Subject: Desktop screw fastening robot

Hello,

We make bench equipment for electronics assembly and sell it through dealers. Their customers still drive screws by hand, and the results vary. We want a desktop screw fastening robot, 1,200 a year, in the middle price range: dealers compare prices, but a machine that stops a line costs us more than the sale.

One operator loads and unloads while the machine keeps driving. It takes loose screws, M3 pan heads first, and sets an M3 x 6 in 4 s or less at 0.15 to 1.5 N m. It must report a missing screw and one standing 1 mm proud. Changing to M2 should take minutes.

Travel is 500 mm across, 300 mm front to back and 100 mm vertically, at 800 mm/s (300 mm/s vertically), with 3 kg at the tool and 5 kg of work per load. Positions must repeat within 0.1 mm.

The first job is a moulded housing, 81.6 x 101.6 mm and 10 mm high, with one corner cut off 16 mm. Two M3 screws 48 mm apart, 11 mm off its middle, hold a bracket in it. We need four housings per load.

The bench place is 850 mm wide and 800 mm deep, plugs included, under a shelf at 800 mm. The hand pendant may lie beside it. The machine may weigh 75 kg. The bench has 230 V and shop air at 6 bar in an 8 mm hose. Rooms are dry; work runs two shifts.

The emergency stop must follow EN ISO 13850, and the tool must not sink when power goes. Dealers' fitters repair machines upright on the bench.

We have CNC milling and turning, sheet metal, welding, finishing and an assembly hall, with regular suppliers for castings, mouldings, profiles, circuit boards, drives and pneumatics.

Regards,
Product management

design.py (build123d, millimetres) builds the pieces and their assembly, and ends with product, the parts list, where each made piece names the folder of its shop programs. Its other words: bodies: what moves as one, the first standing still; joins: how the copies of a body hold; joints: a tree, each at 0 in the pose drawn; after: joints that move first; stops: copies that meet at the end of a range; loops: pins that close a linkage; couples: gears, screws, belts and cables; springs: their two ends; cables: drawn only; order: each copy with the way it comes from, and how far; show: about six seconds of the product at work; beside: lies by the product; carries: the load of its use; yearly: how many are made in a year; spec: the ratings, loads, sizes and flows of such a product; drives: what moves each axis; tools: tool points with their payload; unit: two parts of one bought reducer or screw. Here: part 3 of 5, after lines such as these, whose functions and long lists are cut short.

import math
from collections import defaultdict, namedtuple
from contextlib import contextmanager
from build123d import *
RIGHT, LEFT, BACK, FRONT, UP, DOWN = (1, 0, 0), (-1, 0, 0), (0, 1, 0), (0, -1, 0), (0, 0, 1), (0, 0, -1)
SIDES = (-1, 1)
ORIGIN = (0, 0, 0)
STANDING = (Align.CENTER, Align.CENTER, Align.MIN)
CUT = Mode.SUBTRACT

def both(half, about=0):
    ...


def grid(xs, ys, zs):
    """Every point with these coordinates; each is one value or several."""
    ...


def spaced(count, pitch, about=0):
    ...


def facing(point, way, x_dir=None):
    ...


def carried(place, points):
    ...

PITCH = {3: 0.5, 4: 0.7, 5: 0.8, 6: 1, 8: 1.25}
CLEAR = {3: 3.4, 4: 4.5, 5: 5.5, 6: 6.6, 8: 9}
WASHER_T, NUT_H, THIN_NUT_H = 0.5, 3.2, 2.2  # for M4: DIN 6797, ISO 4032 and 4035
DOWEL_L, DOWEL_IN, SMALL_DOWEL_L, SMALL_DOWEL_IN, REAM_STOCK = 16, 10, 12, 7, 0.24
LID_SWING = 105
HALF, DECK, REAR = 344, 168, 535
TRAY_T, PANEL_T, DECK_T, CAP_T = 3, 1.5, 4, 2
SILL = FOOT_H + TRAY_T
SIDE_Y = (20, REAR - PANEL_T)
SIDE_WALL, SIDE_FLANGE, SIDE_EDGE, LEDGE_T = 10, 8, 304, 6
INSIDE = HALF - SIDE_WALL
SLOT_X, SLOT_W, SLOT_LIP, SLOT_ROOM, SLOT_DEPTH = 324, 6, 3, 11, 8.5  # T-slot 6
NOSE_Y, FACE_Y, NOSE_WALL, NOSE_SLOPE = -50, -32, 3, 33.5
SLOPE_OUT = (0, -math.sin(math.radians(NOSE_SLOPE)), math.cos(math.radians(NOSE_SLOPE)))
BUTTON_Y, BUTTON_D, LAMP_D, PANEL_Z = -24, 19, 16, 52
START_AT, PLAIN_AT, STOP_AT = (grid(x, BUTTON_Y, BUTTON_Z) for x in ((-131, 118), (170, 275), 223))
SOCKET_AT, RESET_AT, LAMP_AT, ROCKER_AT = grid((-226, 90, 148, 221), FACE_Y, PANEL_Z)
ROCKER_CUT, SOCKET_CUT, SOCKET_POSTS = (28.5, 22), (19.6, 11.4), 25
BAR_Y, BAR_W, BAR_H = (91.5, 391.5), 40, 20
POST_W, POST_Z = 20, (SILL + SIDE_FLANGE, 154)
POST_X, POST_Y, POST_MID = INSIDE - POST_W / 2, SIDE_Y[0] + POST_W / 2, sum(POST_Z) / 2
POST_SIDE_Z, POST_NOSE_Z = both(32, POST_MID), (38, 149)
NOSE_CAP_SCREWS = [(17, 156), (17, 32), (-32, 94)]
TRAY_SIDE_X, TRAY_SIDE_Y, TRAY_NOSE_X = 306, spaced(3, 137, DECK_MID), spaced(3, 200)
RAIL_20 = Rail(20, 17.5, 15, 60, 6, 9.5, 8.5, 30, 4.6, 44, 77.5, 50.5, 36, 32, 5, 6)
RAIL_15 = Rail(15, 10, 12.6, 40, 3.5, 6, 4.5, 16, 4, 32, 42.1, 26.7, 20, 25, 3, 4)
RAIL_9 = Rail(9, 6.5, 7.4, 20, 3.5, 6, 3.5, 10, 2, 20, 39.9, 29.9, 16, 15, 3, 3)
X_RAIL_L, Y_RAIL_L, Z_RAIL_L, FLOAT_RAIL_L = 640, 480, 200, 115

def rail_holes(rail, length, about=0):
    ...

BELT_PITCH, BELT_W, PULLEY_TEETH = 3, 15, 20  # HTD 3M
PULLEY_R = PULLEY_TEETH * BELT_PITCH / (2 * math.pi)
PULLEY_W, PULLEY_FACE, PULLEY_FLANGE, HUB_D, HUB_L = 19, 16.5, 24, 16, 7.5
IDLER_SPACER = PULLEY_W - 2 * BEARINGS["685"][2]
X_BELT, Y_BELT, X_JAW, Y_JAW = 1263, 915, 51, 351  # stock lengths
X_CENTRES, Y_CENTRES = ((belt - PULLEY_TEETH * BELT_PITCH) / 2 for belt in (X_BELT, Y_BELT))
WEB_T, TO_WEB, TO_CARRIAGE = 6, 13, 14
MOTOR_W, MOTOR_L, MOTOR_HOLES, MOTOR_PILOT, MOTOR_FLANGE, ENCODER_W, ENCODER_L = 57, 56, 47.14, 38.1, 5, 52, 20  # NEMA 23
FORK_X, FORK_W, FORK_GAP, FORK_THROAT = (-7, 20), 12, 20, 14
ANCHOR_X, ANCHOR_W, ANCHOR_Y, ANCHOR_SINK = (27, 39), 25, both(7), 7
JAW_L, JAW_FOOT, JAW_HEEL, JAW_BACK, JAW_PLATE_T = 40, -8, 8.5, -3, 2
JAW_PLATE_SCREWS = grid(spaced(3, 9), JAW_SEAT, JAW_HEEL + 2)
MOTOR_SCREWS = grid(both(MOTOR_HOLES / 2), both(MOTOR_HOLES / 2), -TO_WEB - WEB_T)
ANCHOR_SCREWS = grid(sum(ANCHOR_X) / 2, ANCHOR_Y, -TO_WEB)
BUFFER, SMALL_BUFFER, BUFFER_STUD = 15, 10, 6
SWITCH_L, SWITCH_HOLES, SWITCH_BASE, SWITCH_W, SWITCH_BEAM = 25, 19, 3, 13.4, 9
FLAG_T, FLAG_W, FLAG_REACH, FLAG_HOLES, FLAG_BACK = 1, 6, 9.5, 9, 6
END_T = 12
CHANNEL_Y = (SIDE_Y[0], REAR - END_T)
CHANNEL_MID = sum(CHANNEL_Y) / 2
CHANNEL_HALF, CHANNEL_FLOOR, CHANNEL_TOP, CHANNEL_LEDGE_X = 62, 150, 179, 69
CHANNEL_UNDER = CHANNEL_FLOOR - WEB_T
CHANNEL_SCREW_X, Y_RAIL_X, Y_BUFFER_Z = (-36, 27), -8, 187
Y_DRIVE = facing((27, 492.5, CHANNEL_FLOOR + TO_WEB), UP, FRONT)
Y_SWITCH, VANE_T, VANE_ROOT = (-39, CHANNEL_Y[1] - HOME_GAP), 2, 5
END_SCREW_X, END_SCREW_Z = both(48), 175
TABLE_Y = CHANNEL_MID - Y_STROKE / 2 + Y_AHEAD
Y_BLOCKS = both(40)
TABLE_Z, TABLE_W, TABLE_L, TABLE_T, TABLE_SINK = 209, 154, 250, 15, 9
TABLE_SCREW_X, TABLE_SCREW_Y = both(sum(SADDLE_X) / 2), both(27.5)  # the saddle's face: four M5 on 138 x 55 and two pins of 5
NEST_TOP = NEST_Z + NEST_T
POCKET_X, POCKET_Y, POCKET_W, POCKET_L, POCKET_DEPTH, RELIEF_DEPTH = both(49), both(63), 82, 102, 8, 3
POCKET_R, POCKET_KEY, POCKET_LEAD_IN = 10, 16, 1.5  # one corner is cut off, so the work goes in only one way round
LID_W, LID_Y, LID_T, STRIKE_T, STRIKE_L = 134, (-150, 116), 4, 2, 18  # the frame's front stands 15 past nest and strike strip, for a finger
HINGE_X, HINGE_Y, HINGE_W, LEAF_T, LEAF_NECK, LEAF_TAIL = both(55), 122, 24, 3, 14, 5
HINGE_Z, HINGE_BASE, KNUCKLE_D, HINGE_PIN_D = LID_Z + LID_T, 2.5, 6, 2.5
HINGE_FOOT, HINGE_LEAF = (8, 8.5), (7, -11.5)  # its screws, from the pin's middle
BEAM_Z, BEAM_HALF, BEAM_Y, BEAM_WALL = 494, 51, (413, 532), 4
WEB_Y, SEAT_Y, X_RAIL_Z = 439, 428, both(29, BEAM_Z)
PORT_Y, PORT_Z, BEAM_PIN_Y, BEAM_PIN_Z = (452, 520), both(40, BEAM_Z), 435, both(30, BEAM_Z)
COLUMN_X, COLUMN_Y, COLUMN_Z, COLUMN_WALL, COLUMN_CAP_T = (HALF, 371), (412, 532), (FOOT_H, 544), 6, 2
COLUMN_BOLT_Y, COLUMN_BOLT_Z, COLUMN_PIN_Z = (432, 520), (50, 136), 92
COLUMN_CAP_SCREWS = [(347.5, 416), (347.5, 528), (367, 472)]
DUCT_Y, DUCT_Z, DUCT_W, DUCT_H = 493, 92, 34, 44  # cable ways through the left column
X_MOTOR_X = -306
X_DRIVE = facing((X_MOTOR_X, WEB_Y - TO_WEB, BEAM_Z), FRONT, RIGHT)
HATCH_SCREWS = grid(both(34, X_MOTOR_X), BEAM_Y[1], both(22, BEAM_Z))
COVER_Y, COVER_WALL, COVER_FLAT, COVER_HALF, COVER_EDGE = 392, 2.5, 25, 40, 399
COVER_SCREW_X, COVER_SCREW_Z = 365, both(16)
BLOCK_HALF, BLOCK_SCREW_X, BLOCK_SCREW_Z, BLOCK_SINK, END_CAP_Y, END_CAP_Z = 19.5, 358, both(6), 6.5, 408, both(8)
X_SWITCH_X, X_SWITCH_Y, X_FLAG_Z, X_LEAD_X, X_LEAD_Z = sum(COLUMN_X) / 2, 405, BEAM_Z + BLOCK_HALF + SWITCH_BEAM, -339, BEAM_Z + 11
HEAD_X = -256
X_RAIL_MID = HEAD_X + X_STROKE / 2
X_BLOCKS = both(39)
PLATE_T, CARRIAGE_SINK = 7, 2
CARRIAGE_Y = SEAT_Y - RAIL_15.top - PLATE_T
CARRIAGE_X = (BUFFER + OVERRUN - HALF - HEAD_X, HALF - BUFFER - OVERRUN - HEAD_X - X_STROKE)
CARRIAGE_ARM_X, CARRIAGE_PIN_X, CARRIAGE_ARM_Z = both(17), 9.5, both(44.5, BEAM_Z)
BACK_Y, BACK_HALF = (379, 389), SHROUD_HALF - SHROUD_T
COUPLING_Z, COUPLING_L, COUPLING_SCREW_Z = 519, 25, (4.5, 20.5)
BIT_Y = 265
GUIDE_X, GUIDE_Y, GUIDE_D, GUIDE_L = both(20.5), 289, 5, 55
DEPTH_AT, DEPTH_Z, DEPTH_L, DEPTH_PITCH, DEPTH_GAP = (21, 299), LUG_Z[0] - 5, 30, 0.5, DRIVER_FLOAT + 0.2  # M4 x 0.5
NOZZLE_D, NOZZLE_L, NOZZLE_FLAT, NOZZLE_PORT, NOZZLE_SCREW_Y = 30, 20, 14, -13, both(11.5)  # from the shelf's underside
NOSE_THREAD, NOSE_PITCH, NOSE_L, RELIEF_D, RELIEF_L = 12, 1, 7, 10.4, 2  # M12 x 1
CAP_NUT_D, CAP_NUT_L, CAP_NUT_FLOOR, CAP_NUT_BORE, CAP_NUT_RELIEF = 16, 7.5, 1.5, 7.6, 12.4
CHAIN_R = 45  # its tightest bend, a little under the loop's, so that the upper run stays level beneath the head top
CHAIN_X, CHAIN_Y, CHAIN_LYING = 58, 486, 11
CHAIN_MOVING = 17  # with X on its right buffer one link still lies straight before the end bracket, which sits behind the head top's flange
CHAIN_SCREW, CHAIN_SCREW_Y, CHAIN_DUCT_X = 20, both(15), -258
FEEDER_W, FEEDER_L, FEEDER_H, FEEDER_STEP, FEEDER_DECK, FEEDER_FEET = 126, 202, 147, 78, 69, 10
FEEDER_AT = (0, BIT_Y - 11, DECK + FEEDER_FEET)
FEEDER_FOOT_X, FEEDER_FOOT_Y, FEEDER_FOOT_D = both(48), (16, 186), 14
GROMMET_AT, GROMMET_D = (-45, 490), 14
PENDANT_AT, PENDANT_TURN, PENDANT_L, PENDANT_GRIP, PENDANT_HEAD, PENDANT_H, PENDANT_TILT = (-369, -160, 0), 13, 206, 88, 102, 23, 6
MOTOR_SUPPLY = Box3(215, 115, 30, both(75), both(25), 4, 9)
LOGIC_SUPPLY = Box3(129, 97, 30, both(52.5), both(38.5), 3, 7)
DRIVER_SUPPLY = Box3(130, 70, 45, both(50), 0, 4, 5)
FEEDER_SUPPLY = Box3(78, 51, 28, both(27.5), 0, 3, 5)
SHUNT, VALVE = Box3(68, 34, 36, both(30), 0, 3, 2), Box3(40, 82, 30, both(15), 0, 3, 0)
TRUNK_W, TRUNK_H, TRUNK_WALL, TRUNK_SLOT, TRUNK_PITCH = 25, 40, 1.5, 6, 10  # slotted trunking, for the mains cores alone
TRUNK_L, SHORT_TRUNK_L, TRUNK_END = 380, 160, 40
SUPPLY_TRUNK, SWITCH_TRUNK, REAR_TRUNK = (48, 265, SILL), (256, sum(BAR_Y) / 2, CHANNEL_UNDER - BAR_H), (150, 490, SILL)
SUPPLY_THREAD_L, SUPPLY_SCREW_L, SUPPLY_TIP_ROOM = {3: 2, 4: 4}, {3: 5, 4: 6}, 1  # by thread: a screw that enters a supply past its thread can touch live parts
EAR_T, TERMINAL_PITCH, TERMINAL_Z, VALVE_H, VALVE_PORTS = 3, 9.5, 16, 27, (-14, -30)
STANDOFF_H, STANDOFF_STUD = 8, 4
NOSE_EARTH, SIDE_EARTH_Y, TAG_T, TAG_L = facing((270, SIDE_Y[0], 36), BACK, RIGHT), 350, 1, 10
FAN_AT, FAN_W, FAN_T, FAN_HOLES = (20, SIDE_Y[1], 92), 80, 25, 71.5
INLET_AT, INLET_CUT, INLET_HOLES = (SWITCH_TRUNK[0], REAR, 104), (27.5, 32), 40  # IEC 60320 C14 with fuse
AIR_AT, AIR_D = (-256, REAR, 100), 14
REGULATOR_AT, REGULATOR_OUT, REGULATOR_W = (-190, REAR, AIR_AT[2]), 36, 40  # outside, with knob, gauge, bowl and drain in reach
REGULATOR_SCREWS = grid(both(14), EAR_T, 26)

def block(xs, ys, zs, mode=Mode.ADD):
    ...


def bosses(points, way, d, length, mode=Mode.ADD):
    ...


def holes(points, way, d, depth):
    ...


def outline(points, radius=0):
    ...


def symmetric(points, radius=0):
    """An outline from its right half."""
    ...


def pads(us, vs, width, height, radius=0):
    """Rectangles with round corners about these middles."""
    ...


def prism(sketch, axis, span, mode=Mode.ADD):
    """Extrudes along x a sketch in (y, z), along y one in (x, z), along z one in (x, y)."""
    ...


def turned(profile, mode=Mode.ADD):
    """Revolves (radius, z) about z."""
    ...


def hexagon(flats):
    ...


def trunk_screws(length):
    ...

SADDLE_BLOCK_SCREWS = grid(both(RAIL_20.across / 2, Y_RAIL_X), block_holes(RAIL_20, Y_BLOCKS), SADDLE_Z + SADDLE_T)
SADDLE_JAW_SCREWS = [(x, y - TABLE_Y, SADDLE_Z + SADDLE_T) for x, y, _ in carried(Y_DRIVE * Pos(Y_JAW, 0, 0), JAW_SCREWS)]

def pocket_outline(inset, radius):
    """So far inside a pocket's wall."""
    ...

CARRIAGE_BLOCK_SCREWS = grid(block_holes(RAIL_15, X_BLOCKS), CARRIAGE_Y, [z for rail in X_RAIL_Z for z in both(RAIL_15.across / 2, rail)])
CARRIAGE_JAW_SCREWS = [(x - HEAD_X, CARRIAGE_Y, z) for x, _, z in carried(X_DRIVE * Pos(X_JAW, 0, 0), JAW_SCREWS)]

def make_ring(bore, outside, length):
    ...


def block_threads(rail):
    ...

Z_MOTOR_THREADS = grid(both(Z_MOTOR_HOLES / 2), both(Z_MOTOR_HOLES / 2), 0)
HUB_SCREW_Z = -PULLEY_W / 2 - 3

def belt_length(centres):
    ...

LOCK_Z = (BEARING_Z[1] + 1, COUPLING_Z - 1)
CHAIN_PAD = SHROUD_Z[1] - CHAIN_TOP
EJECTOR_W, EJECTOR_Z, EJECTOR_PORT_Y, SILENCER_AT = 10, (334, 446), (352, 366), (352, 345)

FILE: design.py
def make_supply(unit):
    """Enclosed supply; its terminals lie on the step at -x."""
    half = unit.length / 2
    with BuildPart() as supply:
        block(both(half), both(unit.width / 2), (0, unit.height))
        block((-half, 14 - half), both(unit.width / 2), (TERMINAL_Z, unit.height), CUT)
        holes(grid(7 - half, spaced(unit.terminals, TERMINAL_PITCH), TERMINAL_Z), DOWN, 3.5, 2)
        prism(pads(spaced(6, unit.length / 9, 7), 0, 3, unit.width - 20), "z", (unit.height - 1, unit.height), CUT)
        holes(grid(unit.holes_x, unit.holes_y, 0), UP, unit.thread, SUPPLY_THREAD_L[unit.thread] + SUPPLY_TIP_ROOM)
    return supply.part


def terminal_rows(unit):
    return grid(spaced(unit.terminals, (2 * unit.holes_x[1] - 12) / unit.terminals), both(unit.width / 2 - 6), unit.height)


def make_eared_unit(unit):
    """Drive, relay, shunt or terminal strip: a case between two ears, with two rows of terminals on top."""
    with BuildPart() as case:
        block(both(unit.length / 2), both(unit.width / 2), (0, EAR_T))
        block(both(unit.holes_x[1] - 5), both(unit.width / 2), (EAR_T, unit.height))
        holes(grid(unit.holes_x, 0, 0), UP, CLEAR[3], EAR_T)
        holes(terminal_rows(unit), DOWN, 3.5, 3)
    return case.part


def trunk_slots(length, about=0):
    return spaced(length // TRUNK_PITCH - 1, TRUNK_PITCH, about)


def make_trunking(length):  # in one with its lid, which has a hole over each screw
    with BuildPart() as trunk:
        block(both(length / 2), both(TRUNK_W / 2), (0, TRUNK_H))
        block(both(length / 2), both(TRUNK_W / 2 - TRUNK_WALL), (TRUNK_WALL, TRUNK_H - TRUNK_WALL), CUT)
        prism(pads(trunk_slots(length), TRUNK_H - TRUNK_WALL - 14, TRUNK_SLOT, 28), "y", (-TRUNK_W, 0), CUT)
        holes(trunk_screws(length), DOWN, CLEAR[3], TRUNK_WALL)
        holes(trunk_screws(length), UP, 8, TRUNK_H)
    return trunk.part


def make_regulator():
    """From the panel's face, level with the ports: bracket, body, bowl with its drain cock, knob and gauge."""
    half = REGULATOR_W / 2
    with BuildPart() as column:
        turned([(0, -80), (3, -80), (3, -74), (6, -74), (6, -66), (12, -64), (17, -52), (17, 13), (13, 15), (13, 21), (11, 22), (11, 48), (0, 48)])
    with BuildPart() as regulator:
        with Locations((0, REGULATOR_OUT, 0)):
            add(column.part)
        block(both(half), both(half, REGULATOR_OUT), both(13))
        block(both(half), (0, EAR_T), (10, 34))
        block(both(half), (0, REGULATOR_OUT), (10, 13))
        bosses([(0, REGULATOR_OUT + half, 0)], BACK, 26, 10)
        holes([(0, REGULATOR_OUT + half + 10, 0)], FRONT, 22, 1)
        holes(REGULATOR_SCREWS, FRONT, CLEAR[4], EAR_T)
        holes([(-half, REGULATOR_OUT, 0)], RIGHT, 8, REGULATOR_W)
    return regulator.part


def make_valve():
    with BuildPart() as valve:
        block(both(VALVE.length / 2), both(8), (0, EAR_T))
        block(both(9), (-VALVE.width / 2, 14), (0, VALVE_H))
        block(both(11), (14, VALVE.width / 2), (0, VALVE.height))  # coil
        holes(grid(VALVE.holes_x, 0, 0), UP, CLEAR[3], EAR_T)
        for y, tube in zip(VALVE_PORTS, (8, 6)):
            holes([(0, y, VALVE_H)], DOWN, tube, 14)
        holes([(0, VALVE_PORTS[1], 16)], BACK, 4, VALVE_PORTS[0] - VALVE_PORTS[1])
    return valve.part


def make_air_inlet():
    with BuildPart() as inlet:
        prism(hexagon(17), "z", (0, 4))
        bosses([(0, 0, 7)], DOWN, AIR_D, 27)
        holes([(0, 0, 7)], DOWN, 8, 27)
    return inlet.part


def make_mains_inlet():
    w, h = INLET_CUT
    with BuildPart() as inlet:
        prism(symmetric([(15.5, -18), (25, -3), (25, 3), (15.5, 18)], 2), "z", (0, 3))
        prism(pads(0, 0, w - 0.4, h - 0.4, 2), "z", (-24, 0))
        prism(symmetric([(12, -3), (12, 8), (7, 13)]), "z", (-14, 3), CUT)
        prism(pads(0, -10, 22, 8), "z", (2, 3), CUT)  # fuse drawer
        prism(pads(spaced(3, 7), 4, 2, 4), "z", (-32, 0))
        holes(grid(both(INLET_HOLES / 2), 0, 0), UP, CLEAR[3], 3)
    return inlet.part


FAN_THREADS = grid(both(FAN_HOLES / 2), both(FAN_HOLES / 2), 0)


def make_fan():
    with BuildPart() as fan:
        prism(pads(0, 0, FAN_W, FAN_W, 4), "z", (0, FAN_T))
        holes([ORIGIN], UP, FAN_W - 4, FAN_T)
        bosses([ORIGIN], UP, 35, FAN_T - 2)
        with PolarLocations(28, 4):
            Box(24, 4, 3, align=STANDING)
        with Locations((0, 0, 13)), PolarLocations(26, 7):
            Box(20, 19, 1.2, rotation=(50, 0, 0))
        holes(FAN_THREADS, UP, 4, FAN_T)
    return fan.part


# ======== Bought: hinges, feeder, pendant, and the work ========
def make_hinge_foot():
    seat, reach, gap, slot = NEST_TOP - HINGE_Z, KNUCKLE_D / 2, LEAF_NECK / 2 + 0.1, LEAF_TAIL + 0.2
    with BuildPart() as foot:
        block(both(HINGE_W / 2), (-5.5, 13), (seat, seat + HINGE_BASE))
        prism(outline([(0, 0), (seat * math.tan(math.radians(LID_SWING - 90)), seat), (slot, seat), (slot, 0)]), "x", both(gap), CUT)  # the leaf's tail stops in this slot
        for s in SIDES:
            prism(outline([(-reach, seat), (slot, seat), (slot, seat + HINGE_BASE + 1), (reach, 0), (-reach, 0)]), "x", (s * gap, s * HINGE_W / 2))
            bosses([(s * gap, 0, 0)], (s, 0, 0), KNUCKLE_D, HINGE_W / 2 - gap)
        bosses([(-HINGE_W / 2, 0, 0)], RIGHT, HINGE_PIN_D, HINGE_W)
        holes(grid(both(HINGE_FOOT[0]), HINGE_FOOT[1], seat), UP, CLEAR[3], HINGE_BASE)
    return foot.part


def make_hinge_leaf():
    with BuildPart() as leaf:
        block(both(HINGE_W / 2), (-16, -5), (0, LEAF_T))
        block(both(LEAF_NECK / 2), (-5, LEAF_TAIL), (0, LEAF_T))
        bosses([(-LEAF_NECK / 2, 0, 0)], RIGHT, KNUCKLE_D - 0.2, LEAF_NECK)
        holes([(-LEAF_NECK / 2, 0, 0)], RIGHT, HINGE_PIN_D + 0.1, LEAF_NECK)
        holes(grid(both(HINGE_LEAF[0]), HINGE_LEAF[1], 0), UP, CLEAR[3], LEAF_T)
    return leaf.part


FEEDER_IN, HOPPER_Y, HOPPER_Z = FEEDER_W / 2 - 2, (FEEDER_STEP + 20, 164), 88
FEEDER_SCREWS = [(8, 62), (52, 62), (90, 138), (194, 138), (194, 12), (84, 12)]
TRACK_SCREWS = grid(both(9), -1.5, 45)
GEAR_MOTOR_AT, GEAR_MOTOR = (-34, 3, 18), (25, 52)


def feeder_outline(grow):
    return outline([(-grow, 0), (-grow, FEEDER_DECK + grow), (FEEDER_STEP - grow, FEEDER_DECK + grow), (FEEDER_STEP - grow, FEEDER_H + grow),
                    (FEEDER_L + grow, FEEDER_H + grow), (FEEDER_L + grow, 0)], 4)


def make_feeder_case():
    brush = make_feeder_brush()
    with BuildPart() as case:
        prism(feeder_outline(0), "x", both(FEEDER_IN))
        block(both(FEEDER_IN), (3, FEEDER_STEP - 3), (3, FEEDER_DECK - 12), CUT)  # room of the motors
        block(both(15, GEAR_MOTOR_AT[0]), (40, 58), (3, 33))
        holes([GEAR_MOTOR_AT], BACK, *GEAR_MOTOR)
        holes([(0, HOPPER_Y[0], HOPPER_Z)], BACK, 108, HOPPER_Y[1] - HOPPER_Y[0])
        block(both(54), HOPPER_Y, (HOPPER_Z, FEEDER_H), CUT)
        block(both(14), (FEEDER_STEP - 5, HOPPER_Y[0]), (FEEDER_DECK, FEEDER_DECK + 19), CUT)  # the track's outlet
        block(both(FEEDER_IN), (0, 0.5), (31, 32), CUT)
        bosses(grid(spaced(3, 28), 0, 19), FRONT, 8, 2)
        holes(grid(spaced(3, 28), -0.5, 19), FRONT, 3.5, 2)
        bosses(TRACK_SCREWS, BACK, 3, 1.5)
        bosses(TRACK_SCREWS, FRONT, 5.5, 3)
        holes([(GROMMET_AT[0], FEEDER_L, 24)], FRONT, 10, 1)  # power socket and earth point
        bosses([(GROMMET_AT[0], FEEDER_L, 10)], BACK, 5.5, 2)
        add(brush, mode=CUT)
        for s in SIDES:  # the side plates' screws
            bosses([(s * FEEDER_IN, y, z) for y, z in FEEDER_SCREWS], (s, 0, 0), 3, 2)
            bosses([(s * FEEDER_W / 2, y, z) for y, z in FEEDER_SCREWS], (s, 0, 0), 5.5, 1.2)
        bosses(grid(FEEDER_FOOT_X, FEEDER_FOOT_Y, 0), DOWN, FEEDER_FOOT_D, FEEDER_FEET)
    return case.part


def make_feeder_side():
    with BuildPart() as side:
        prism(feeder_outline(0.8), "x", both(1))
        prism(pads(spaced(3, 11, 130) + spaced(3, 11, 172), spaced(3, 11, 28) + spaced(3, 11, 86), 6, 6), "x", both(1), CUT)
        holes([(-1, y, z) for y, z in FEEDER_SCREWS], RIGHT, 3, 2)
        holes([*grid(-1, spaced(3, 14, 58), 26), (-1, 88, 52)], RIGHT, 7, 2)  # speed, vibration and roller adjusters, and the track's lock
    return side.part


def make_feeder_lid():
    with BuildPart() as lid:
        block(both(FEEDER_IN), (HOPPER_Y[0] - 3, HOPPER_Y[1] + 3), (FEEDER_H, FEEDER_H + 1.5))
        holes([(40, HOPPER_Y[0] + 14, FEEDER_H)], UP, 14, 2)
        block((26, 38), (HOPPER_Y[1], 194), (FEEDER_H, FEEDER_H + 1.5))
        prism(outline([(176, FEEDER_H), (176, FEEDER_H + 4.5), (192, FEEDER_H + 2), (192, FEEDER_H)]), "x", (28, 36))  # power rocker
    return lid.part


def make_feeder_track():
    """Track, hold-down plate, indexing disc and its guide; the pickup notch lies on the bit's line."""
    pickup, top = BIT_Y - FEEDER_AT[1], FEEDER_DECK + 3
    with BuildPart() as track:
        prism(symmetric([(15, -1.5), (21, 8), (21, 20), (34, 20), (34, 48)]), "z", (FEEDER_DECK, top))
        block(both(15), (-1.5, 0), (38, FEEDER_DECK))
        block(both(5), (-1.5, 0), (52, FEEDER_DECK - 2), CUT)
        holes(TRACK_SCREWS + grid(both(10), -1.5, 61), BACK, 3, 1.5)
        with Locations((0, pickup + 14, top - 1.5)):
            add(make_ring(32, 33, 2), mode=CUT)
            with PolarLocations(14, 4):
                Cylinder(1.7, 6, mode=CUT)
        block(both(5), (44, HOPPER_Y[1]), (FEEDER_DECK, top + 2))
        block(both(1.7), (44, HOPPER_Y[1]), (FEEDER_DECK + 1, top + 2), CUT)
        prism(outline([(50, top), (50, top + 18), (74, top + 27), (74, top)]), "x", (17, 19))
        block((4, 19), (46, 72), (top - 1, top + 2))
        bosses(grid(12, (54, 66), top + 2), UP, 5, 18)
    return track.part


def make_feed_ring():
    with BuildPart() as ring:
        turned([(40, 0), (53, 0), (53, 16), (40, 16)])
        with PolarLocations(42, 12):
            Box(14, 12, 28, mode=CUT)
    return ring.part


def make_feeder_brush():
    with BuildPart() as brush:
        bosses([(0, HOPPER_Y[0] - 8, 108)], BACK, 6, 54)
        block(both(4), (HOPPER_Y[0] - 11, HOPPER_Y[0] - 8), (96, 112))  # its crank
        block(both(2), (HOPPER_Y[0] + 6, HOPPER_Y[0] + 42), (FEEDER_DECK + 9, 108))
    return brush.part


def make_tile(width, length, height, radius=1):
    with BuildPart() as tile:
        prism(pads(0, 0, width, length, radius), "z", (0, height))
    return tile.part


def make_keys(columns, rows, pitch, key):
    with BuildPart() as keys:
        prism(pads(0, 0, (columns - 1) * pitch[0] + 1, (rows - 1) * pitch[1] + 1), "z", (0, 0.2))
        prism(pads(spaced(columns, pitch[0]), spaced(rows, pitch[1]), *key, 1.5), "z", (0, 1))
    return keys.part


PENDANT_FACE = Location((0, 0, PENDANT_H), (PENDANT_TILT, 0, 0))


def make_pendant_shell(upper):
    grip, head = PENDANT_GRIP / 2, PENDANT_HEAD / 2
    with BuildPart() as shell:
        prism(symmetric([(grip, 0), (grip, 100), (head, 128), (head, PENDANT_L - 8), (15, PENDANT_L)], 12), "z", (0, 3 * PENDANT_H))
        split(bisect_by=Plane(PENDANT_FACE), keep=Keep.BOTTOM)
        fillet(shell.faces().sort_by(Axis.Z)[-1].edges(), 3)
        fillet(shell.faces().sort_by(Axis.Z)[0].edges(), 8)
        bosses([(0, 4, 7)], FRONT, 11, 16)  # the cable's sleeve
        split(bisect_by=Plane(PENDANT_FACE).offset(-4), keep=Keep.TOP if upper else Keep.BOTTOM)
    return shell.part

WORK_H, WORK_PLAY = POCKET_DEPTH + STRIKE_T, 0.2
WORK_SCREW = (24, -11)  # one screw in the top frame's window, the other 6 outside its side bar


def make_work_housing():
    with BuildPart() as housing:
        prism(pocket_outline(WORK_PLAY, POCKET_R), "z", (0, POCKET_DEPTH))
        prism(pocket_outline(6, 6), "z", (3, POCKET_DEPTH), CUT)
        prism(pads(0, both(POCKET_L / 2 - 3.2), 24, 5), "z", (POCKET_DEPTH, WORK_H - 0.1))  # the top frame keeps these down
        prism(pads(both(17), 4, 11.6, 13.6, 3), "z", (3, 5))  # lugs that keep the bracket from turning
        holes(grid(both(WORK_SCREW[0]), WORK_SCREW[1], 0), UP, 2.5, 3)
    return housing.part


def make_work_bracket():
    with BuildPart() as bracket:
        prism(pads(0, 0, 58, 36, 4), "z", (0, 3))
        prism(pads(both(17), 4, 12, 14, 3), "z", (0, 3), CUT)
        holes(grid(both(WORK_SCREW[0]), WORK_SCREW[1], 0), UP, CLEAR[3], 3)
    return bracket.part


# ======== The pieces ========
def made(material, finish, folder, **more):
    return {"folder": folder, "material": material, "finish": finish, **more}


def bought(name, material, finish, grams=None, threads=None, **more):
    return {"bought": name, "material": material, "finish": finish, **({"grams": grams} if grams else {}), **({"threads": threads} if threads else {}), **more}


def threads(male, d, points, way, length, pitch=None):
    return [{"male": male, "d": d, "pitch": pitch or PITCH[d], "from": list(p), "to": [u + length * v for u, v in zip(p, way)]} for p in points]


PROFILE, PLATE, SHEET, STAINLESS = "aluminium 6063-T6", "aluminium 6061-T6", "aluminium 5052-H32", "stainless steel 304"
SILVER, GREY, DARK = "#c8c8cc anodised aluminium", "#85878c anodised aluminium", "#4a4a4e anodised aluminium"
MOTOR_57 = "closed-loop stepper motor NEMA 23, 57 x 56, 1.2 N m, 36 V 2.8 A, with 1000-line encoder and keyed sockets"
MOTOR_42 = "closed-loop stepper motor NEMA 17, 42 x 48, 0.55 N m, 36 V 2 A, with 24 V power-off brake of 0.3 N m, 1000-line encoder and keyed sockets"
BALL_SCREW = "ball screw and nut 12 x 10, thread 150 long, C7"
CHAIN = f"cable drag chain 20 x 60, pitch 25, R{CHAIN_R}, {CHAIN_LYING + CHAIN_MOVING} links, bars that snap open, end brackets with M4 inserts and tie combs"
SCREWDRIVER = "brushless electric screwdriver motor with planetary gears and clutch, 30 V 60 W, 0.15 to 1.5 N m, 1000 rpm"
FEEDER = "rotary-disc screw feeder M1 to M5 with counter, 15 V 15 W"
PENDANT = "teach pendant with screen and keypad, RS-232, 5 V 1 W"
HINGE = "stop hinge 24 wide, leaf 3 thick, opens 105 degrees"
STOP = "emergency stop 16 mm, head 30, twist release, 2 NC, 3 A"
ROCKER = "lit rocker switch 32 x 26, two poles, 16 A 250 V"
START, BUTTON, LAMP = "panel push button 19 mm, momentary, 5 A, green ring lit 24 V", "panel push button 19 mm, momentary, 5 A", "pilot lamp 16 mm, red LED 24 V"
GUIDE = {RAIL_20: "profile rail and carriage 20, standard, 17.8 kN", RAIL_15: "profile rail and carriage miniature 15, standard, 4.61 kN", RAIL_9: "profile rail and carriage miniature 9, long, 2.55 kN"}


def guide_rail(rail, grams):
    return bought(GUIDE[rail], "bearing steel", "ground steel", grams)


def guide_block(rail, grams):
    return bought(GUIDE[rail], "bearing steel", "ground steel", grams, threads(False, rail.thread, block_threads(rail), DOWN, rail.deep))


def supply(name, unit, grams):
    return bought(name, "aluminium", "aluminium", grams, threads(False, unit.thread, grid(unit.holes_x, unit.holes_y, 0), UP, SUPPLY_THREAD_L[unit.thread]))


PIECES = {
    "Left side": made(PROFILE, SILVER, "left_side"),
    "Right side": made(PROFILE, SILVER, "right_side"),
    "Nose": made(PROFILE, SILVER, "nose"),
    "Y channel": made(PROFILE, SILVER, "y_channel"),
    "Saddle": made(PROFILE, SILVER, "saddle"),
    "Left column": made(PROFILE, SILVER, "left_column"),
    "Right column": made(PROFILE, SILVER, "right_column"),
    "Beam": made(PROFILE, SILVER, "beam"),
    "Beam cover": made(PROFILE, SILVER, "beam_cover"),
    "X carriage": made(PROFILE, SILVER, "x_carriage"),
    "Cross bar": made(PLATE, SILVER, "cross_bar"),
    "Corner post": made(PLATE, SILVER, "corner_post"),
    "Idler fork": made(PLATE, SILVER, "idler_fork"),
    "Jack anchor": made(PLATE, SILVER, "jack_anchor"),
    "Belt jaw": made(PLATE, SILVER, "belt_jaw"),
    "Table": made(PLATE, SILVER, "table"),
    "Cover block": made(PLATE, SILVER, "cover_block"),
    "Z back": made(PLATE, SILVER, "z_back"),
    "Z foot": made(PLATE, SILVER, "z_foot"),
    "Z slide": made(PLATE, SILVER, "z_slide"),
    "Nut bracket": made(PLATE, SILVER, "nut_bracket"),
    "Bearing block": made(PLATE, SILVER, "bearing_block"),
    "Motor plate": made(PLATE, SILVER, "motor_plate"),
    "Manifold": made(PLATE, SILVER, "manifold"),
    "Driver holder": made(PLATE, SILVER, "driver_holder"),
    "Driver cap": made(PLATE, SILVER, "driver_cap"),
    "Nozzle bracket": made(PLATE, SILVER, "nozzle_bracket"),
    "Nozzle body": made(PLATE, SILVER, "nozzle_body", threads=threads(True, NOSE_THREAD, [(0, 0, -NOZZLE_L - RELIEF_L)], DOWN, NOSE_L - RELIEF_L, NOSE_PITCH)),
    "Y end block": made(PLATE, DARK, "y_end_block"),
    "Apron": made(PLATE, GREY, "apron"),
    "Tool plate": made(PLATE, GREY, "tool_plate"),
    "Spring lug": made(PLATE, GREY, "spring_lug"),
    "Top frame": made(SHEET, GREY, "top_frame"),
    "Shroud": made(SHEET, GREY, "shroud"),
    "Head top": made(SHEET, GREY, "head_top"),
    "Nose cap": made(SHEET, SILVER, "nose_cap"),
    "Outer deck": made(SHEET, SILVER, "outer_deck"),
    "Middle deck": made(SHEET, SILVER, "middle_deck"),
    "Feeder plate": made(SHEET, SILVER, "feeder_plate"),
    "Column cap": made(SHEET, SILVER, "column_cap"),
    "Motor hatch": made(SHEET, SILVER, "motor_hatch"),
    "Cover cap": made(SHEET, SILVER, "cover_cap"),
    "Y cover": made(SHEET, SILVER, "y_cover"),
    "Jaw plate": made(STAINLESS, "stainless steel", "jaw_plate"),
    "Flag": made(STAINLESS, "stainless steel", "flag"),
    "Bearing retainer": made(STAINLESS, "stainless steel", "bearing_retainer"),
    "Nozzle tip": made("stainless steel 303", "stainless steel", "nozzle_tip"),
    "Cap nut": made("stainless steel 303", "stainless steel", "cap_nut", threads=threads(False, NOSE_THREAD, [(0, 0, RELIEF_L)], UP, CAP_NUT_L - CAP_NUT_FLOOR - RELIEF_L, NOSE_PITCH)),
    "Tray": made("galvanised steel DX51D", "zinc steel", "tray"),
    "Rear panel": made("galvanised steel DX51D", "zinc steel", "rear_panel"),
    "Strike strip": made("mild steel S235", "zinc steel", "strike_strip"),
    "Nest": made("phenolic laminate", "#e8640f plastic", "nest"),
    "Driver spring": made("spring steel", "blackened steel", "driver_spring"),
    "Nozzle spring": made("spring steel", "#a8a030 paint", "nozzle_spring"),
    "Motion board": made("FR4", "green", "motion_board"),
    "X flag": made(STAINLESS, "stainless steel", "x_flag"),
    "X rail": guide_rail(RAIL_15, 680),
    "Y rail": guide_rail(RAIL_20, 1060),
    "Z rail": guide_rail(RAIL_15, 212),
    "Float rail": guide_rail(RAIL_9, 44),
    "Guide block": guide_block(RAIL_15, 59),
    "Y block": guide_block(RAIL_20, 300),
    "Float block": guide_block(RAIL_9, 26),
    "Motor": bought(MOTOR_57, "laminated steel", "black paint", 500),
    "Rotor": bought(MOTOR_57, "steel", "ground steel", 220),
    "Encoder": bought(MOTOR_57, "ABS", "black plastic", 70),
    "Z motor": bought(MOTOR_42, "laminated steel", "black paint", 280, threads(False, 3, Z_MOTOR_THREADS, DOWN, 5)),
    "Z rotor": bought(MOTOR_42, "steel", "ground steel", 80),
    "Z brake": bought(MOTOR_42, "steel", "zinc steel", 170),
    "Z encoder": bought(MOTOR_42, "ABS", "black plastic", 40),
    "Pulley": bought("timing pulley HTD 3M, 20 teeth, 15 mm belt, bore 8", "aluminium", "aluminium", 13, threads(False, 4, [(3.5, 0, HUB_SCREW_Z)], RIGHT, 4.5)),
    "Idler": bought("toothed idler pulley HTD 3M, 20 teeth, 15 mm belt, seats 11", "aluminium", "aluminium", 9),
    "X belt": bought(f"timing belt HTD 3M, 15 wide, endless, {belt_length(X_CENTRES)} long", "rubber", "black rubber", 46, flexible=True),
    "Y belt": bought(f"timing belt HTD 3M, 15 wide, endless, {belt_length(Y_CENTRES)} long", "rubber", "black rubber", 33, flexible=True),
    "Ball screw": bought(BALL_SCREW, "steel", "ground steel", 145, threads(True, 8, [(0, 0, LOCK_Z[0])], UP, LOCK_Z[1] - LOCK_Z[0], 1)),
    "Ball nut": bought(BALL_SCREW, "steel", "ground steel", 140),
    "Coupling": bought("flexible shaft coupling 20 x 25, bores 5 and 6", "aluminium", "aluminium", 17, threads(False, 4, grid(0, -2, COUPLING_SCREW_Z), FRONT, 8)),
    "Bearing 685 inner ring": {"bought": "BEARING 685"},
    "Bearing 685 outer ring": {"bought": "BEARING 685"},
    "Bearing 688 inner ring": {"bought": "BEARING 688"},
    "Bearing 688 outer ring": {"bought": "BEARING 688"},
    "Bearing 608 inner ring": {"bought": "BEARING 608"},
    "Bearing 608 outer ring": {"bought": "BEARING 608"},
    "Bearing spacer": bought("spacer sleeve 8 x 11 x 3", "steel", "steel"),
    "Lock nut": {"bought": "ISO4035 M8x1"},
    "Shim": bought("shim ring 5 x 6.8 x 0.5", "steel", "steel"),
    "Idler spacer": bought("spacer sleeve 5 x 6.8 x 9", "steel", "steel"),
    "Idler pin": bought("parallel pin ISO 2338, 5 h8 x 26", "steel", "ground steel"),
    "Dowel": {"bought": "ISO2338 5x16"},
    "Small dowel": {"bought": "ISO2338 3x12"},
    "Magnet": {"bought": "MAGNET 10x3"},
    "Buffer": bought("polyurethane rubber buffer 15 x 15, 90 Shore A, with stud M4 x 6", "rubber", "black rubber", threads=threads(True, 4, [ORIGIN], DOWN, BUFFER_STUD)),
    "Small buffer": bought("polyurethane rubber buffer 15 x 10, 90 Shore A, with stud M4 x 6", "rubber", "black rubber", threads=threads(True, 4, [ORIGIN], DOWN, BUFFER_STUD)),
    "Foot": bought("rubber foot 38 x 20 with steel washer, for M6", "rubber", "black rubber"),
    "Slot strip": bought("cover strip for T-slot 6", "PVC", "black plastic"),
    "Head grommet": bought("rubber grommet for hole 20, panel 3", "rubber", "black rubber"),
    "Deck grommet": bought("rubber grommet for hole 14, panel 4", "rubber", "black rubber"),
    "Duct grommet": bought("rubber edge grommet for cut-out 34 x 44", "rubber", "black rubber"),
    "Beam grommet": bought("rubber edge grommet for cut-out 24 x 52", "rubber", "black rubber"),
    "Back grommet": bought("rubber edge grommet for cut-out 34 x 22", "rubber", "black rubber"),
    "Lead bush": bought("rubber sleeve grommet 4.2 x 6.6 x 6", "rubber", "black rubber"),
    "Blanking plug": bought("rubber blanking grommet for hole 25, panel 1.5", "rubber", "#85878c rubber"),
    "Home switch": bought("slot photoelectric switch, gap 5, 24 V NPN, with keyed plug", "PC", "black plastic"),
    "Chain run": bought(CHAIN, "PA6", "#1c2428 plastic"),
    "Chain link": bought(CHAIN, "PA6", "#1c2428 plastic"),
    "Chain end": bought(CHAIN, "PA6", "#1c2428 plastic", threads=threads(False, 4, grid(-CHAIN_SCREW, CHAIN_SCREW_Y, CHAIN_PAD), DOWN, 7)),
    "Screwdriver": bought(SCREWDRIVER, "ABS", "#3a1420 plastic", 480),
    "Chuck": bought(SCREWDRIVER, "steel", "steel", 110),
    "Screwdriver lever": bought(SCREWDRIVER, "ABS", "black plastic", 8),
    "Screwdriver plug": bought(SCREWDRIVER, "zinc", "chrome", 30),
    "Screwdriver case screw": bought(SCREWDRIVER, "steel", "nickel"),
    "Bit": bought("screwdriver bit PH1, shank 4, 74 long", "tool steel", "steel"),
    "Bit bush": bought("sintered bronze bush 4 x 7 x 8", "sintered bronze", "bronze"),
    "Guide post": bought("shoulder screw 5 x 55, M4", "steel", "ground steel", threads=threads(True, 4, [(0, 0, -GUIDE_L)], DOWN, 6)),
    "Depth sensor": bought("inductive proximity sensor M4 x 0.5, 30 long, range 1 mm, 24 V NPN, with keyed plug", "stainless steel", "stainless steel", 4, threads(True, 4, [ORIGIN], UP, DEPTH_L, DEPTH_PITCH)),
    "Sensor nut": {"bought": "ISO4035 M4x0.5"},
    "Thin nut M4": {"bought": "ISO4035 M4"},
    "Upper cable tie": bought("cable tie 4.8 x 180", "PA6", "white plastic", flexible=True),
    "Lower cable tie": bought("cable tie 4.8 x 200", "PA6", "white plastic", flexible=True),
    "Elbow": bought("push-in elbow M5, tube 6", "acetal", "#2424d0 plastic", 5, threads(True, 5, [ORIGIN], DOWN, 4)),
    "Straight fitting": bought("push-in fitting M5, tube 6", "brass", "nickel", 5, threads(True, 5, [ORIGIN], DOWN, 4)),
    "Ejector": bought("vacuum ejector, nozzle 0.7, 5 bar, tube 6", "acetal", "#dcdcd8 plastic", 55, threads(False, 8, [(EJECTOR_W, *SILENCER_AT)], LEFT, 7, 1)),
    "Silencer": bought("sintered brass silencer M8 x 1", "brass", "brass", 14, threads(True, 8, [ORIGIN], DOWN, 6, 1)),
    "Vacuum switch": bought("digital vacuum switch, 24 V NPN, tube 6, with keyed plug", "ABS", "#c8dce6 plastic", 25),
    "Filter regulator": bought("air filter regulator, 10 bar, tube 8, with gauge, drain cock and wall bracket", "aluminium", "aluminium", 190),
    "Solenoid valve": bought("solenoid valve 3/2, 24 V 3 W, tubes 8 and 6", "aluminium", "aluminium", 110),
    "Air inlet": bought("push-in bulkhead union M14 x 1, tube 8", "brass", "nickel", 22, threads(True, AIR_D, [ORIGIN], DOWN, 20, 1)),
    "Air inlet nut": bought("panel nut M14 x 1", "brass", "nickel", threads=threads(False, AIR_D, [ORIGIN], UP, 4, 1)),
    "Start button": bought(START, "stainless steel", "#35b070 plastic", 18, threads(True, BUTTON_D, [ORIGIN], DOWN, 14, 1)),
    "Start button cap": bought(START, "stainless steel", "stainless steel", 3),
    "Push button": bought(BUTTON, "stainless steel", "chrome", 18, threads(True, BUTTON_D, [ORIGIN], DOWN, 14, 1)),
    "Push button cap": bought(BUTTON, "stainless steel", "stainless steel", 3),
    "Alarm lamp": bought(LAMP, "ABS", "black plastic", 7, threads(True, LAMP_D, [ORIGIN], DOWN, 14, 1)),
    "Alarm lamp lens": bought(LAMP, "PC", "#701828 plastic"),
    "Emergency stop": bought(STOP, "ABS", "#f0e010 plastic", 14, threads(True, LAMP_D, [ORIGIN], DOWN, 12, 1)),
    "Emergency stop head": bought(STOP, "ABS", "#e01028 plastic", 7),
    "Panel nut M19": bought("panel nut M19 x 1", "brass", "nickel", threads=threads(False, BUTTON_D, [ORIGIN], UP, 3, 1)),
    "Panel nut M16": bought("panel nut M16 x 1", "brass", "nickel", threads=threads(False, LAMP_D, [ORIGIN], UP, 3, 1)),
    "Mains switch": bought(ROCKER, "PA6", "black plastic", 11),
    "Mains switch rocker": bought(ROCKER, "PC", "#e01810 plastic", 2),
    "Pendant socket": bought("D-sub socket DE-15, solder cups", "steel", "nickel", 8),
    "Jack post": bought("D-sub jack post M3", "brass", "nickel", threads=threads(True, 3, [ORIGIN], DOWN, 5) + threads(False, 3, [(0, 0, 5)], DOWN, 4)),
    "Pendant plug": bought("moulded D-sub plug DE-15 with thumb screws", "PVC", "#2018c0 plastic", 20, threads(True, 3, grid(both(SOCKET_POSTS / 2), 0, 6), DOWN, 3.5)),
    "Motor supply": supply("enclosed power supply 36 V 350 W, 9.7 A, 215 x 115 x 30", MOTOR_SUPPLY, 760),
    "Logic supply": supply("enclosed power supply 24 V 108 W, 4.5 A, 129 x 97 x 30", LOGIC_SUPPLY, 340),
    "Screwdriver supply": supply("screwdriver power supply 30 V 75 W, 2.5 A, with start input and torque signal", DRIVER_SUPPLY, 420),
    "Feeder supply": supply("enclosed power supply 15 V 25 W, 1.7 A, 78 x 51 x 28", FEEDER_SUPPLY, 150),
    "Motor drive": bought("closed-loop stepper drive, 24 to 50 V, 5 A peak, step and direction", "aluminium", "black paint", 280),
    "Stop relay": bought("two-channel safety relay 24 V 2 W with monitored reset, force-guided contacts 3 NO and 1 NC, 8 A 250 V", "PC", "#f0d010 plastic", 240),
    "Braking shunt": bought("shunt regulator with braking resistor, clamps at 40 V, 25 W", "aluminium", "aluminium", 85),
    "Trunking": bought("slotted cable trunking 25 x 40 with lid, 380 long", "PVC", "grey plastic"),
    "Short trunking": bought("slotted cable trunking 25 x 40 with lid, 160 long", "PVC", "grey plastic"),
    "Terminal strip": bought("covered terminal strip, 12 poles bridged in fours, 15 A 300 V", "PA6", "black plastic", 60),
    "Standoff": bought("hexagon standoff M3 x 8, male and female", "brass", "brass", threads=threads(True, 3, [ORIGIN], DOWN, STANDOFF_STUD) + threads(False, 3, [(0, 0, STANDOFF_H)], DOWN, STANDOFF_H - 1)),
    "Earth terminal": bought("ring terminal M4 for the earth wire", "copper", "tin"),
    "Toothed washer": bought("toothed lock washer 4.3 x 8 x 0.5", "spring steel", "zinc steel"),
    "Nut M4": {"bought": "ISO4032 M4"},
    "Nut M3": {"bought": "ISO4032 M3"},
    "Washer M3": {"bought": "ISO7089 M3"},
    "Fan": bought("fan 80 x 25, 24 V 2.4 W, with M4 inserts", "PBT", "black plastic", 75, threads(False, 4, FAN_THREADS, UP, FAN_T)),
    "Mains inlet": bought("IEC C14 inlet with fuse 6.3 A, 250 V, screw flange", "PA6", "black plastic", 20),
    "Hinge foot": bought(HINGE, "stainless steel", "stainless steel"),
    "Hinge leaf": bought(HINGE, "stainless steel", "stainless steel"),
    "Feeder case": bought(FEEDER, "aluminium", "#c4c4c4 paint", 1700),
    "Feeder left side": bought(FEEDER, "steel", "black paint", 190),
    "Feeder right side": bought(FEEDER, "steel", "black paint", 190),
    "Feeder lid": bought(FEEDER, "PC", "#4c4848 plastic", 16),
    "Feeder track": bought(FEEDER, "stainless steel", "stainless steel", 130),
    "Feed ring": bought(FEEDER, "acetal", "white plastic", 60),
    "Feeder brush": bought(FEEDER, "PA6", "black plastic", 7),
    "Feeder gear motor": bought(FEEDER, "steel", "zinc steel", 95),
    "Feeder vibrator": bought(FEEDER, "steel", "black paint", 160),
    "Feeder emitter": bought(FEEDER, "ABS", "black plastic", 1),
    "Feeder receiver": bought(FEEDER, "ABS", "black plastic", 1),
    "Feeder counter": bought(FEEDER, "PC", "#1c2c98 plastic", 1),
    "Feeder display": bought(FEEDER, "PC", "#e04838 plastic"),
    "Feeder keys": bought(FEEDER, "PC", "white plastic"),
    "Pendant base": bought(PENDANT, "ABS", "#161618 plastic", 280),
    "Pendant top": bought(PENDANT, "ABS", "#4e4e5c plastic", 70),
    "Pendant bezel": bought(PENDANT, "ABS", "#e4e8f0 plastic"),
    "Pendant screen": bought(PENDANT, "ABS", "#1c3050 plastic"),
    "Pendant foil": bought(PENDANT, "ABS", "#9c9cc4 plastic"),
    "Pendant number keys": bought(PENDANT, "ABS", "#dcdcd0 plastic"),
    "Pendant jog keys": bought(PENDANT, "ABS", "#68b0f0 plastic"),
    "Pendant mode keys": bought(PENDANT, "ABS", "#b0e0ec plastic"),
    "Pendant stop key": bought(PENDANT, "ABS", "#a81830 plastic"),
    "Work housing": bought("customer's moulded housing", "ABS", "black plastic", prop=True),
    "Work bracket": bought("customer's bracket", "aluminium", "aluminium", prop=True),
}
SCREW_NAMES = {"ISO4762": "Cap screw", "ISO7380": "Button screw", "ISO10642": "Countersunk screw", "ISO4026": "Set screw", "ISO4017": "Hexagon screw"}
CAP, DOME, SUNK, GRUB, HEX = SCREW_NAMES  # set screws and the screws of moving links go in with thread locker

# ======== Where each copy sits, on which body, and when it goes in ========
PLACES, BODIES, JOINS, ORDER = defaultdict(list), defaultdict(list, frame=[]), [], []
BENCHES = [ORDER]


def copies(piece, body, *places):
    first = len(PLACES[piece]) + 1
    names = [f"{piece}-{first + k}" for k in range(len(places))]
    PLACES[piece] += places
    BODIES[body] += names
    return names


def turned_by(place, way):
    return [round(v, 5) for v in (place * Location(way)).position - place.position]


def step(names, way, travel=40, on=Location()):
    BENCHES[-1].append({"put": names, "from": turned_by(on, way), "travel": travel})
    return names


def fit(piece, body, places, way, travel=40, on=Location()):
    """One step of the order; places and way are given on the sub-assembly `on`."""
    return step(copies(piece, body, *(on * p for p in (places if isinstance(places, list) else [places]))), way, travel, on)


def unit(parts, body, place, travel=40, way=UP):
    """The parts of a bought unit, which go in together along its own z."""
    return step([name for piece, at, *own in parts for name in copies(piece, own[0] if own else body, place * at)], way, travel, place)


def screws(standard, d, length, body, points, way, on=Location()):
    """Screws whose heads bear at these points and look this way."""
    piece = f"{SCREW_NAMES[standard]} M{d}x{length}"
    PIECES.setdefault(piece, {"bought": f"{standard} M{d}x{length}"})
    return fit(piece, body, [facing(p, way) for p in points], way, length + 2, on)


def along_path(*moves):
    """The last step comes in by several straight moves, given from its place outward."""
    BENCHES[-1][-1] = {"put": BENCHES[-1][-1]["put"], "path": [list(move) for move in moves]}


def dowels(body, host, points, way, small=False, on=Location()):
    """Pins pressed into the host's face at these points, which stand out this way."""
    piece, depth = ("Small dowel", SMALL_DOWEL_IN) if small else ("Dowel", DOWEL_IN)
    join(fit(piece, body, [facing(p, way) * Pos(0, 0, -depth) for p in points], way, 20, on), host, "press")


def wound(names, how="wound"):
    BENCHES[-1].append({"put": names, "in_place": how})
    return names


def join(names, others, how):
    JOINS.extend([a, b, how] for a in names for b in others)


@contextmanager
def aside(name, way, travel, on=Location()):
    """What is fitted inside is built on a bench of its own, and then goes in as one."""
    BENCHES.append([])
    yield
    steps = BENCHES.pop()
    BENCHES[-1].append({"group": name, "steps": steps})
    step(["@" + name], way, travel, on)


def shifted(points, x=0, y=0, z=0):
    return carried(Pos(x, y, z), points)


HERE, HALF_TURN, HEAD = Location(), Rot(0, 0, 180), Pos(HEAD_X, 0, 0)


def bearing(size, inner, outer, place, way):
    return unit([(f"Bearing {size} inner ring", HERE, inner), (f"Bearing {size} outer ring", HERE, outer)], None, place, 45 if size == "608" else 12, way)


def guide(rail, length, name, body, place, screw):
    fit(name, body, HERE, UP, 40, place)
    screws(CAP, *screw, body, grid(rail_holes(rail, length), 0, rail.height - rail.sink), UP, place)


EARTH_TAGS = []


def earth_tag(place):
    """A ring terminal on a toothed washer, which bites through the coat."""
    fit("Toothed washer", "frame", HERE, UP, 12, place)
    fit("Earth terminal", "frame", Pos(0, 0, WASHER_T), UP, 12, place)
    EARTH_TAGS.extend(carried(place, [(TAG_L, 0, WASHER_T + TAG_T)]))


def earth_screw(place):
    earth_tag(place)
    screws(DOME, 4, 8, "frame", [(0, 0, WASHER_T + TAG_T)], UP, place)


def earth_stud(place, wall):
    screws(DOME, 4, 12, "frame", [(0, 0, -wall)], DOWN, place)
    fit("Toothed washer", "frame", HERE, UP, 12, place)
    fit("Nut M4", "frame", Pos(0, 0, WASHER_T), UP, 12, place)
    earth_tag(place * Pos(0, 0, WASHER_T + NUT_H))
    fit("Nut M4", "frame", Pos(0, 0, 2 * WASHER_T + NUT_H + TAG_T), UP, 12, place)


def home_switch(body, place, way=UP):
    fit("Home switch", body, HERE, way, 40, place)
    screws(DOME, 3, 8, body, grid(both(SWITCH_HOLES / 2), 0, SWITCH_BASE), UP, place)


def trunking(piece, length, place, screw):
    fit(piece, "frame", HERE, UP, 40, place)
    screws(DOME, 3, screw, "frame", trunk_screws(length), UP, place)


def home_flag(piece, body, place):
    fit(piece, body, HERE, UP, 10, place)
    screws(DOME, 3, 6, body, grid(both(FLAG_HOLES / 2), -FLAG_BACK, FLAG_T), UP, place)


def belt_drive(axis, carriage, on, belt, centres, jaw):
    far, rotor, idler = on * Pos(centres, 0, 0), f"{axis} rotor", f"{axis} idler"
    with aside(f"{axis} belt set", UP, 60, on):
        fit("Belt jaw", carriage, Pos(jaw, 0, 0), UP, 40, on)
        wound(copies(belt, "frame", on))
        fit("Jaw plate", carriage, Pos(jaw, 0, 0), BACK, 10, on)
        screws(DOME, 3, 8, carriage, shifted(JAW_PLATE_SCREWS, jaw, JAW_PLATE_T), BACK, on)
        with aside(f"{axis} idler wheel", UP, 30, on):
            wheel = fit("Idler", idler, Rot(0, 0, math.degrees(centres % BELT_PITCH / PULLEY_R)), UP, 30, far)
            fit("Idler spacer", "frame", Pos(0, 0, -IDLER_SPACER / 2), UP, 20, far)
            for way in (UP, DOWN):
                join(bearing("685", "frame", idler, far * facing(ORIGIN, way) * Pos(0, 0, IDLER_SPACER / 2), UP)[1:], wheel, "press")
        for z in (PULLEY_W / 2, -FORK_GAP / 2):
            fit("Shim", "frame", Pos(0, 0, z), (0, 0, math.copysign(1, z)), 10, far)
        fork = fit("Idler fork", "frame", HERE, RIGHT, 30, far)
        join(fit("Idler pin", "frame", Pos(0, 0, -TO_WEB), UP, 30, far), fork, "press")
    with aside(f"{axis} motor", DOWN, 120, on):
        unit([("Motor", HERE), ("Encoder", Pos(0, 0, -MOTOR_L) * (HALF_TURN if axis == "x" else HERE)), ("Rotor", HERE, rotor)], "frame", on * Pos(0, 0, -TO_WEB - WEB_T))
        fit("Pulley", rotor, HERE, UP, 30, on)
        screws(GRUB, 4, 4, rotor, [(7.5, 0, HUB_SCREW_Z)], RIGHT, on)
    screws(CAP, 4, 12 if axis == "x" else 10, "frame", shifted(MOTOR_SCREWS, z=-MOTOR_FLANGE), DOWN, on)
    fit("Jack anchor", "frame", HERE, UP, 40, far)
    screws(CAP, 4, 25, "frame", shifted(ANCHOR_SCREWS, z=2 * TO_WEB - ANCHOR_SINK), UP, far)
    fit("Thin nut M4", "frame", facing((ANCHOR_X[0], 0, 0), LEFT, UP), UP, 30, far)  # locks the jack screw once the belt is taut
    screws(CAP if axis == "x" else HEX, 4, 25, "frame", [(ANCHOR_X[1], 0, 0)], RIGHT, far)  # X: a key through the column; Y: a spanner from above


def build_frame():
    """Frame, nose and tray are joined upside down, and then turned onto their feet."""
    fit("Cross bar", "frame", [Pos(0, y, CHANNEL_UNDER) for y in BAR_Y], UP)
    trunking("Trunking", TRUNK_L, facing(SWITCH_TRUNK, DOWN, FRONT), 8)
    for s, hand in zip(SIDES, ("Left", "Right")):
        out = (s, 0, 0)
        with aside(f"{hand.lower()} side", out, 70):
            side = fit(f"{hand} side", "frame", HERE, out)
            dowels("frame", side, grid(s * HALF, COLUMN_BOLT_Y, COLUMN_PIN_Z), out)
            if s < 0:
                join(fit("Duct grommet", "frame", facing((-INSIDE, DUCT_Y, DUCT_Z), out, BACK), out, 20), side, "press")
        earth_screw(facing((s * TRAY_SIDE_X, SIDE_EARTH_Y, SILL + SIDE_FLANGE), UP, BACK))
        screws(SUNK, 6, 20, "frame", grid(s * HALF, [y for bar in BAR_Y for y in both(BAR_W / 4, bar)], CHANNEL_UNDER - BAR_H / 2), out)
        fit("Corner post", "frame", Pos(s * POST_X, POST_Y, 0), FRONT)
        screws(SUNK, 6, 20, "frame", grid(s * HALF, POST_Y, POST_SIDE_Z), out)
        fit("Slot strip", "frame", Pos(s * SLOT_X, 0, DECK), BACK, 520)


def build_y_unit(axis, table, on):
    with aside(f"{axis} unit", UP, 130):
        channel = fit("Y channel", "frame", on, UP)
        join(fit("Lead bush", "frame", on * Pos(*Y_SWITCH, CHANNEL_UNDER), UP), channel, "press")
        home_switch("frame", on * facing((*Y_SWITCH, CHANNEL_FLOOR), UP, BACK), RIGHT)
        along = on * facing((Y_RAIL_X, CHANNEL_MID, CHANNEL_FLOOR), UP, BACK)
        guide(RAIL_20, Y_RAIL_L, "Y rail", "frame", along, (5, 16))
        for y in reversed(Y_BLOCKS):
            fit("Y block", table, Pos(TABLE_Y + y - CHANNEL_MID, 0, 0), LEFT, 230, along)
        belt_drive(axis, table, on * Y_DRIVE, "Y belt", Y_CENTRES, Y_JAW)
    screws(DOME, 5, 16, "frame", grid(CHANNEL_SCREW_X, BAR_Y, CHANNEL_FLOOR), UP, on)
    saddle = on * Pos(0, TABLE_Y, 0)
    carrier = fit("Saddle", table, saddle, UP)
    screws(CAP, 5, 12, table, SADDLE_BLOCK_SCREWS, UP, saddle)
    screws(CAP, 4, 20, table, SADDLE_JAW_SCREWS, UP, saddle)
    dowels(table, carrier, grid(TABLE_SCREW_X, 0, TABLE_Z), UP, on=saddle)
    for name, end in (("front", on * Pos(0, CHANNEL_Y[0], 0) * HALF_TURN), ("rear", on * Pos(0, CHANNEL_Y[1], 0))):
        with aside(f"{axis} {name} end", UP, 40):
            fit("Y end block", "frame", end, UP)
            fit("Buffer", "frame", facing((0, 0, Y_BUFFER_Z), FRONT), FRONT, 10, end)
        screws(SUNK, 4, 20, "frame", grid(END_SCREW_X, END_T, END_SCREW_Z), BACK, end)


def panel_unit(body, cap, nut, at, way):
    place = facing(at, way, RIGHT)
    unit([(body, HERE), (cap, HERE)], "frame", place)
    fit(nut, "frame", Pos(0, 0, -NOSE_WALL - 3), DOWN, 31, place)


def build_nose():
    with aside("nose", FRONT, 60):
        nose = fit("Nose", "frame", HERE, UP)
        earth_screw(NOSE_EARTH)
        for at in START_AT:
            panel_unit("Start button", "Start button cap", "Panel nut M19", at, SLOPE_OUT)
        for at, way in (*((p, SLOPE_OUT) for p in PLAIN_AT), (RESET_AT, FRONT)):
            panel_unit("Push button", "Push button cap", "Panel nut M19", at, way)
        panel_unit("Emergency stop", "Emergency stop head", "Panel nut M16", STOP_AT[0], SLOPE_OUT)
        panel_unit("Alarm lamp", "Alarm lamp lens", "Panel nut M16", LAMP_AT, FRONT)
        join(unit([("Mains switch", HERE), ("Mains switch rocker", HERE)], "frame", facing(ROCKER_AT, FRONT, RIGHT))[:1], nose, "snap")
        socket = facing(SOCKET_AT, FRONT, RIGHT)
        fit("Pendant socket", "frame", HERE, UP, 20, socket)
        fit("Jack post", "frame", [Pos(x, 0, 1) for x in both(SOCKET_POSTS / 2)], UP, 20, socket)
    screws(CAP, 5, 25, "frame", grid(both(POST_X), SIDE_Y[0] + POST_W, POST_NOSE_Z), BACK)
    for s in SIDES:
        fit("Nose cap", "frame", Pos(s * (HALF - CAP_T / 2), 0, 0), (s, 0, 0))
        screws(DOME, 3, 8, "frame", [(s * HALF, y, z) for y, z in NOSE_CAP_SCREWS], (s, 0, 0))


def bolt_column(s, length, ys, zs):
    screws(CAP, 8, length, "frame", grid(s * (HALF + COLUMN_WALL), ys, zs), (s, 0, 0))


def build_bridge():
    """The beam with the left column slides onto that side's dowels; the right column then goes onto those of side and beam."""
    with aside("bridge", LEFT, 40):
        beam = fit("Beam", "frame", HERE, UP)
        for s in SIDES:
            dowels("frame", beam, grid(s * HALF, BEAM_PIN_Y, BEAM_PIN_Z), (s, 0, 0))
        join(fit("Lead bush", "frame", facing((X_LEAD_X, WEB_Y, X_LEAD_Z), BACK), FRONT), beam, "press")
        join(fit("Beam grommet", "frame", Pos(CHAIN_DUCT_X, CHAIN_Y, BEAM_Z + BEAM_HALF - BEAM_WALL), UP), beam, "press")
        for z in X_RAIL_Z:
            along = facing((X_RAIL_MID, SEAT_Y, z), FRONT, RIGHT)
            guide(RAIL_15, X_RAIL_L, "X rail", "frame", along, (3, 12))
            for x in reversed(X_BLOCKS):
                fit("Guide block", "head", Pos(HEAD_X + x - X_RAIL_MID, 0, 0), LEFT, 160, along)
        belt_drive("x", "head", X_DRIVE, "X belt", X_CENTRES, X_JAW)
        fit("Motor hatch", "frame", Pos(X_MOTOR_X, BEAM_Y[1], BEAM_Z), BACK)
        screws(DOME, 3, 6, "frame", shifted(HATCH_SCREWS, y=PANEL_T), BACK)
        with aside("x carriage", FRONT, 40):
            dowels("head", fit("X carriage", "head", HEAD, FRONT), grid(CARRIAGE_PIN_X, BACK_Y[1], CARRIAGE_ARM_Z), FRONT, True, HEAD)
        screws(DOME, 3, 8, "head", shifted(CARRIAGE_BLOCK_SCREWS, y=CARRIAGE_SINK), FRONT, HEAD)
        screws(HEX, 4, 16, "head", CARRIAGE_JAW_SCREWS, FRONT, HEAD)  # a spanner reaches these behind the head
        home_flag("X flag", "head", HEAD * facing((CARRIAGE_X[0], CARRIAGE_Y, X_FLAG_Z), FRONT, UP))
        fit("Left column", "frame", HERE, LEFT)
        bolt_column(-1, 20, PORT_Y, PORT_Z)
    bolt_column(-1, 16, COLUMN_BOLT_Y, COLUMN_BOLT_Z)
    fit("Right column", "frame", HERE, RIGHT)
    bolt_column(1, 16, COLUMN_BOLT_Y, COLUMN_BOLT_Z)
    bolt_column(1, 20, PORT_Y, PORT_Z)
    for s, hand in zip(SIDES, ("Left", "Right")):
        out, end = (s, 0, 0), Pos(0, 0, BEAM_Z) * Rot(0, 90 - 90 * s, 0)
        cap = Pos(0, sum(COLUMN_Y) / 2, COLUMN_Z[1]) * Rot(0, 0, 90 - 90 * s)
        fit("Column cap", "frame", cap, UP)
        screws(DOME, 3, 8, "frame", [(s * x, y, COLUMN_Z[1] + COLUMN_CAP_T) for x, y in COLUMN_CAP_SCREWS], UP)
        with aside(f"{hand.lower()} cover block", out, 40):
            fit("Cover block", "frame", end, FRONT)
            fit("Buffer", "frame", facing((HALF, CARRIAGE_Y, 0), LEFT), LEFT, 10, end)
            if s < 0:
                home_switch("frame", end * facing((X_SWITCH_X, X_SWITCH_Y, -BLOCK_HALF), DOWN, RIGHT))
        screws(CAP, 4, 16, "frame", grid(BLOCK_SCREW_X, COVER_Y + COVER_WALL + BLOCK_SINK, BLOCK_SCREW_Z), FRONT, end)
    fit("Beam cover", "frame", Pos(0, 0, BEAM_Z), FRONT)
    screws(DOME, 3, 8, "frame", grid(both(COVER_SCREW_X), COVER_Y, COVER_SCREW_Z), FRONT, Pos(0, 0, BEAM_Z))
    for s in SIDES:
        fit("Cover cap", "frame", Pos(s * (COLUMN_X[1] + CAP_T / 2), 0, BEAM_Z), (s, 0, 0))
        screws(DOME, 3, 8, "frame", grid(s * (COLUMN_X[1] + CAP_T), END_CAP_Y, END_CAP_Z), (s, 0, 0), Pos(0, 0, BEAM_Z))
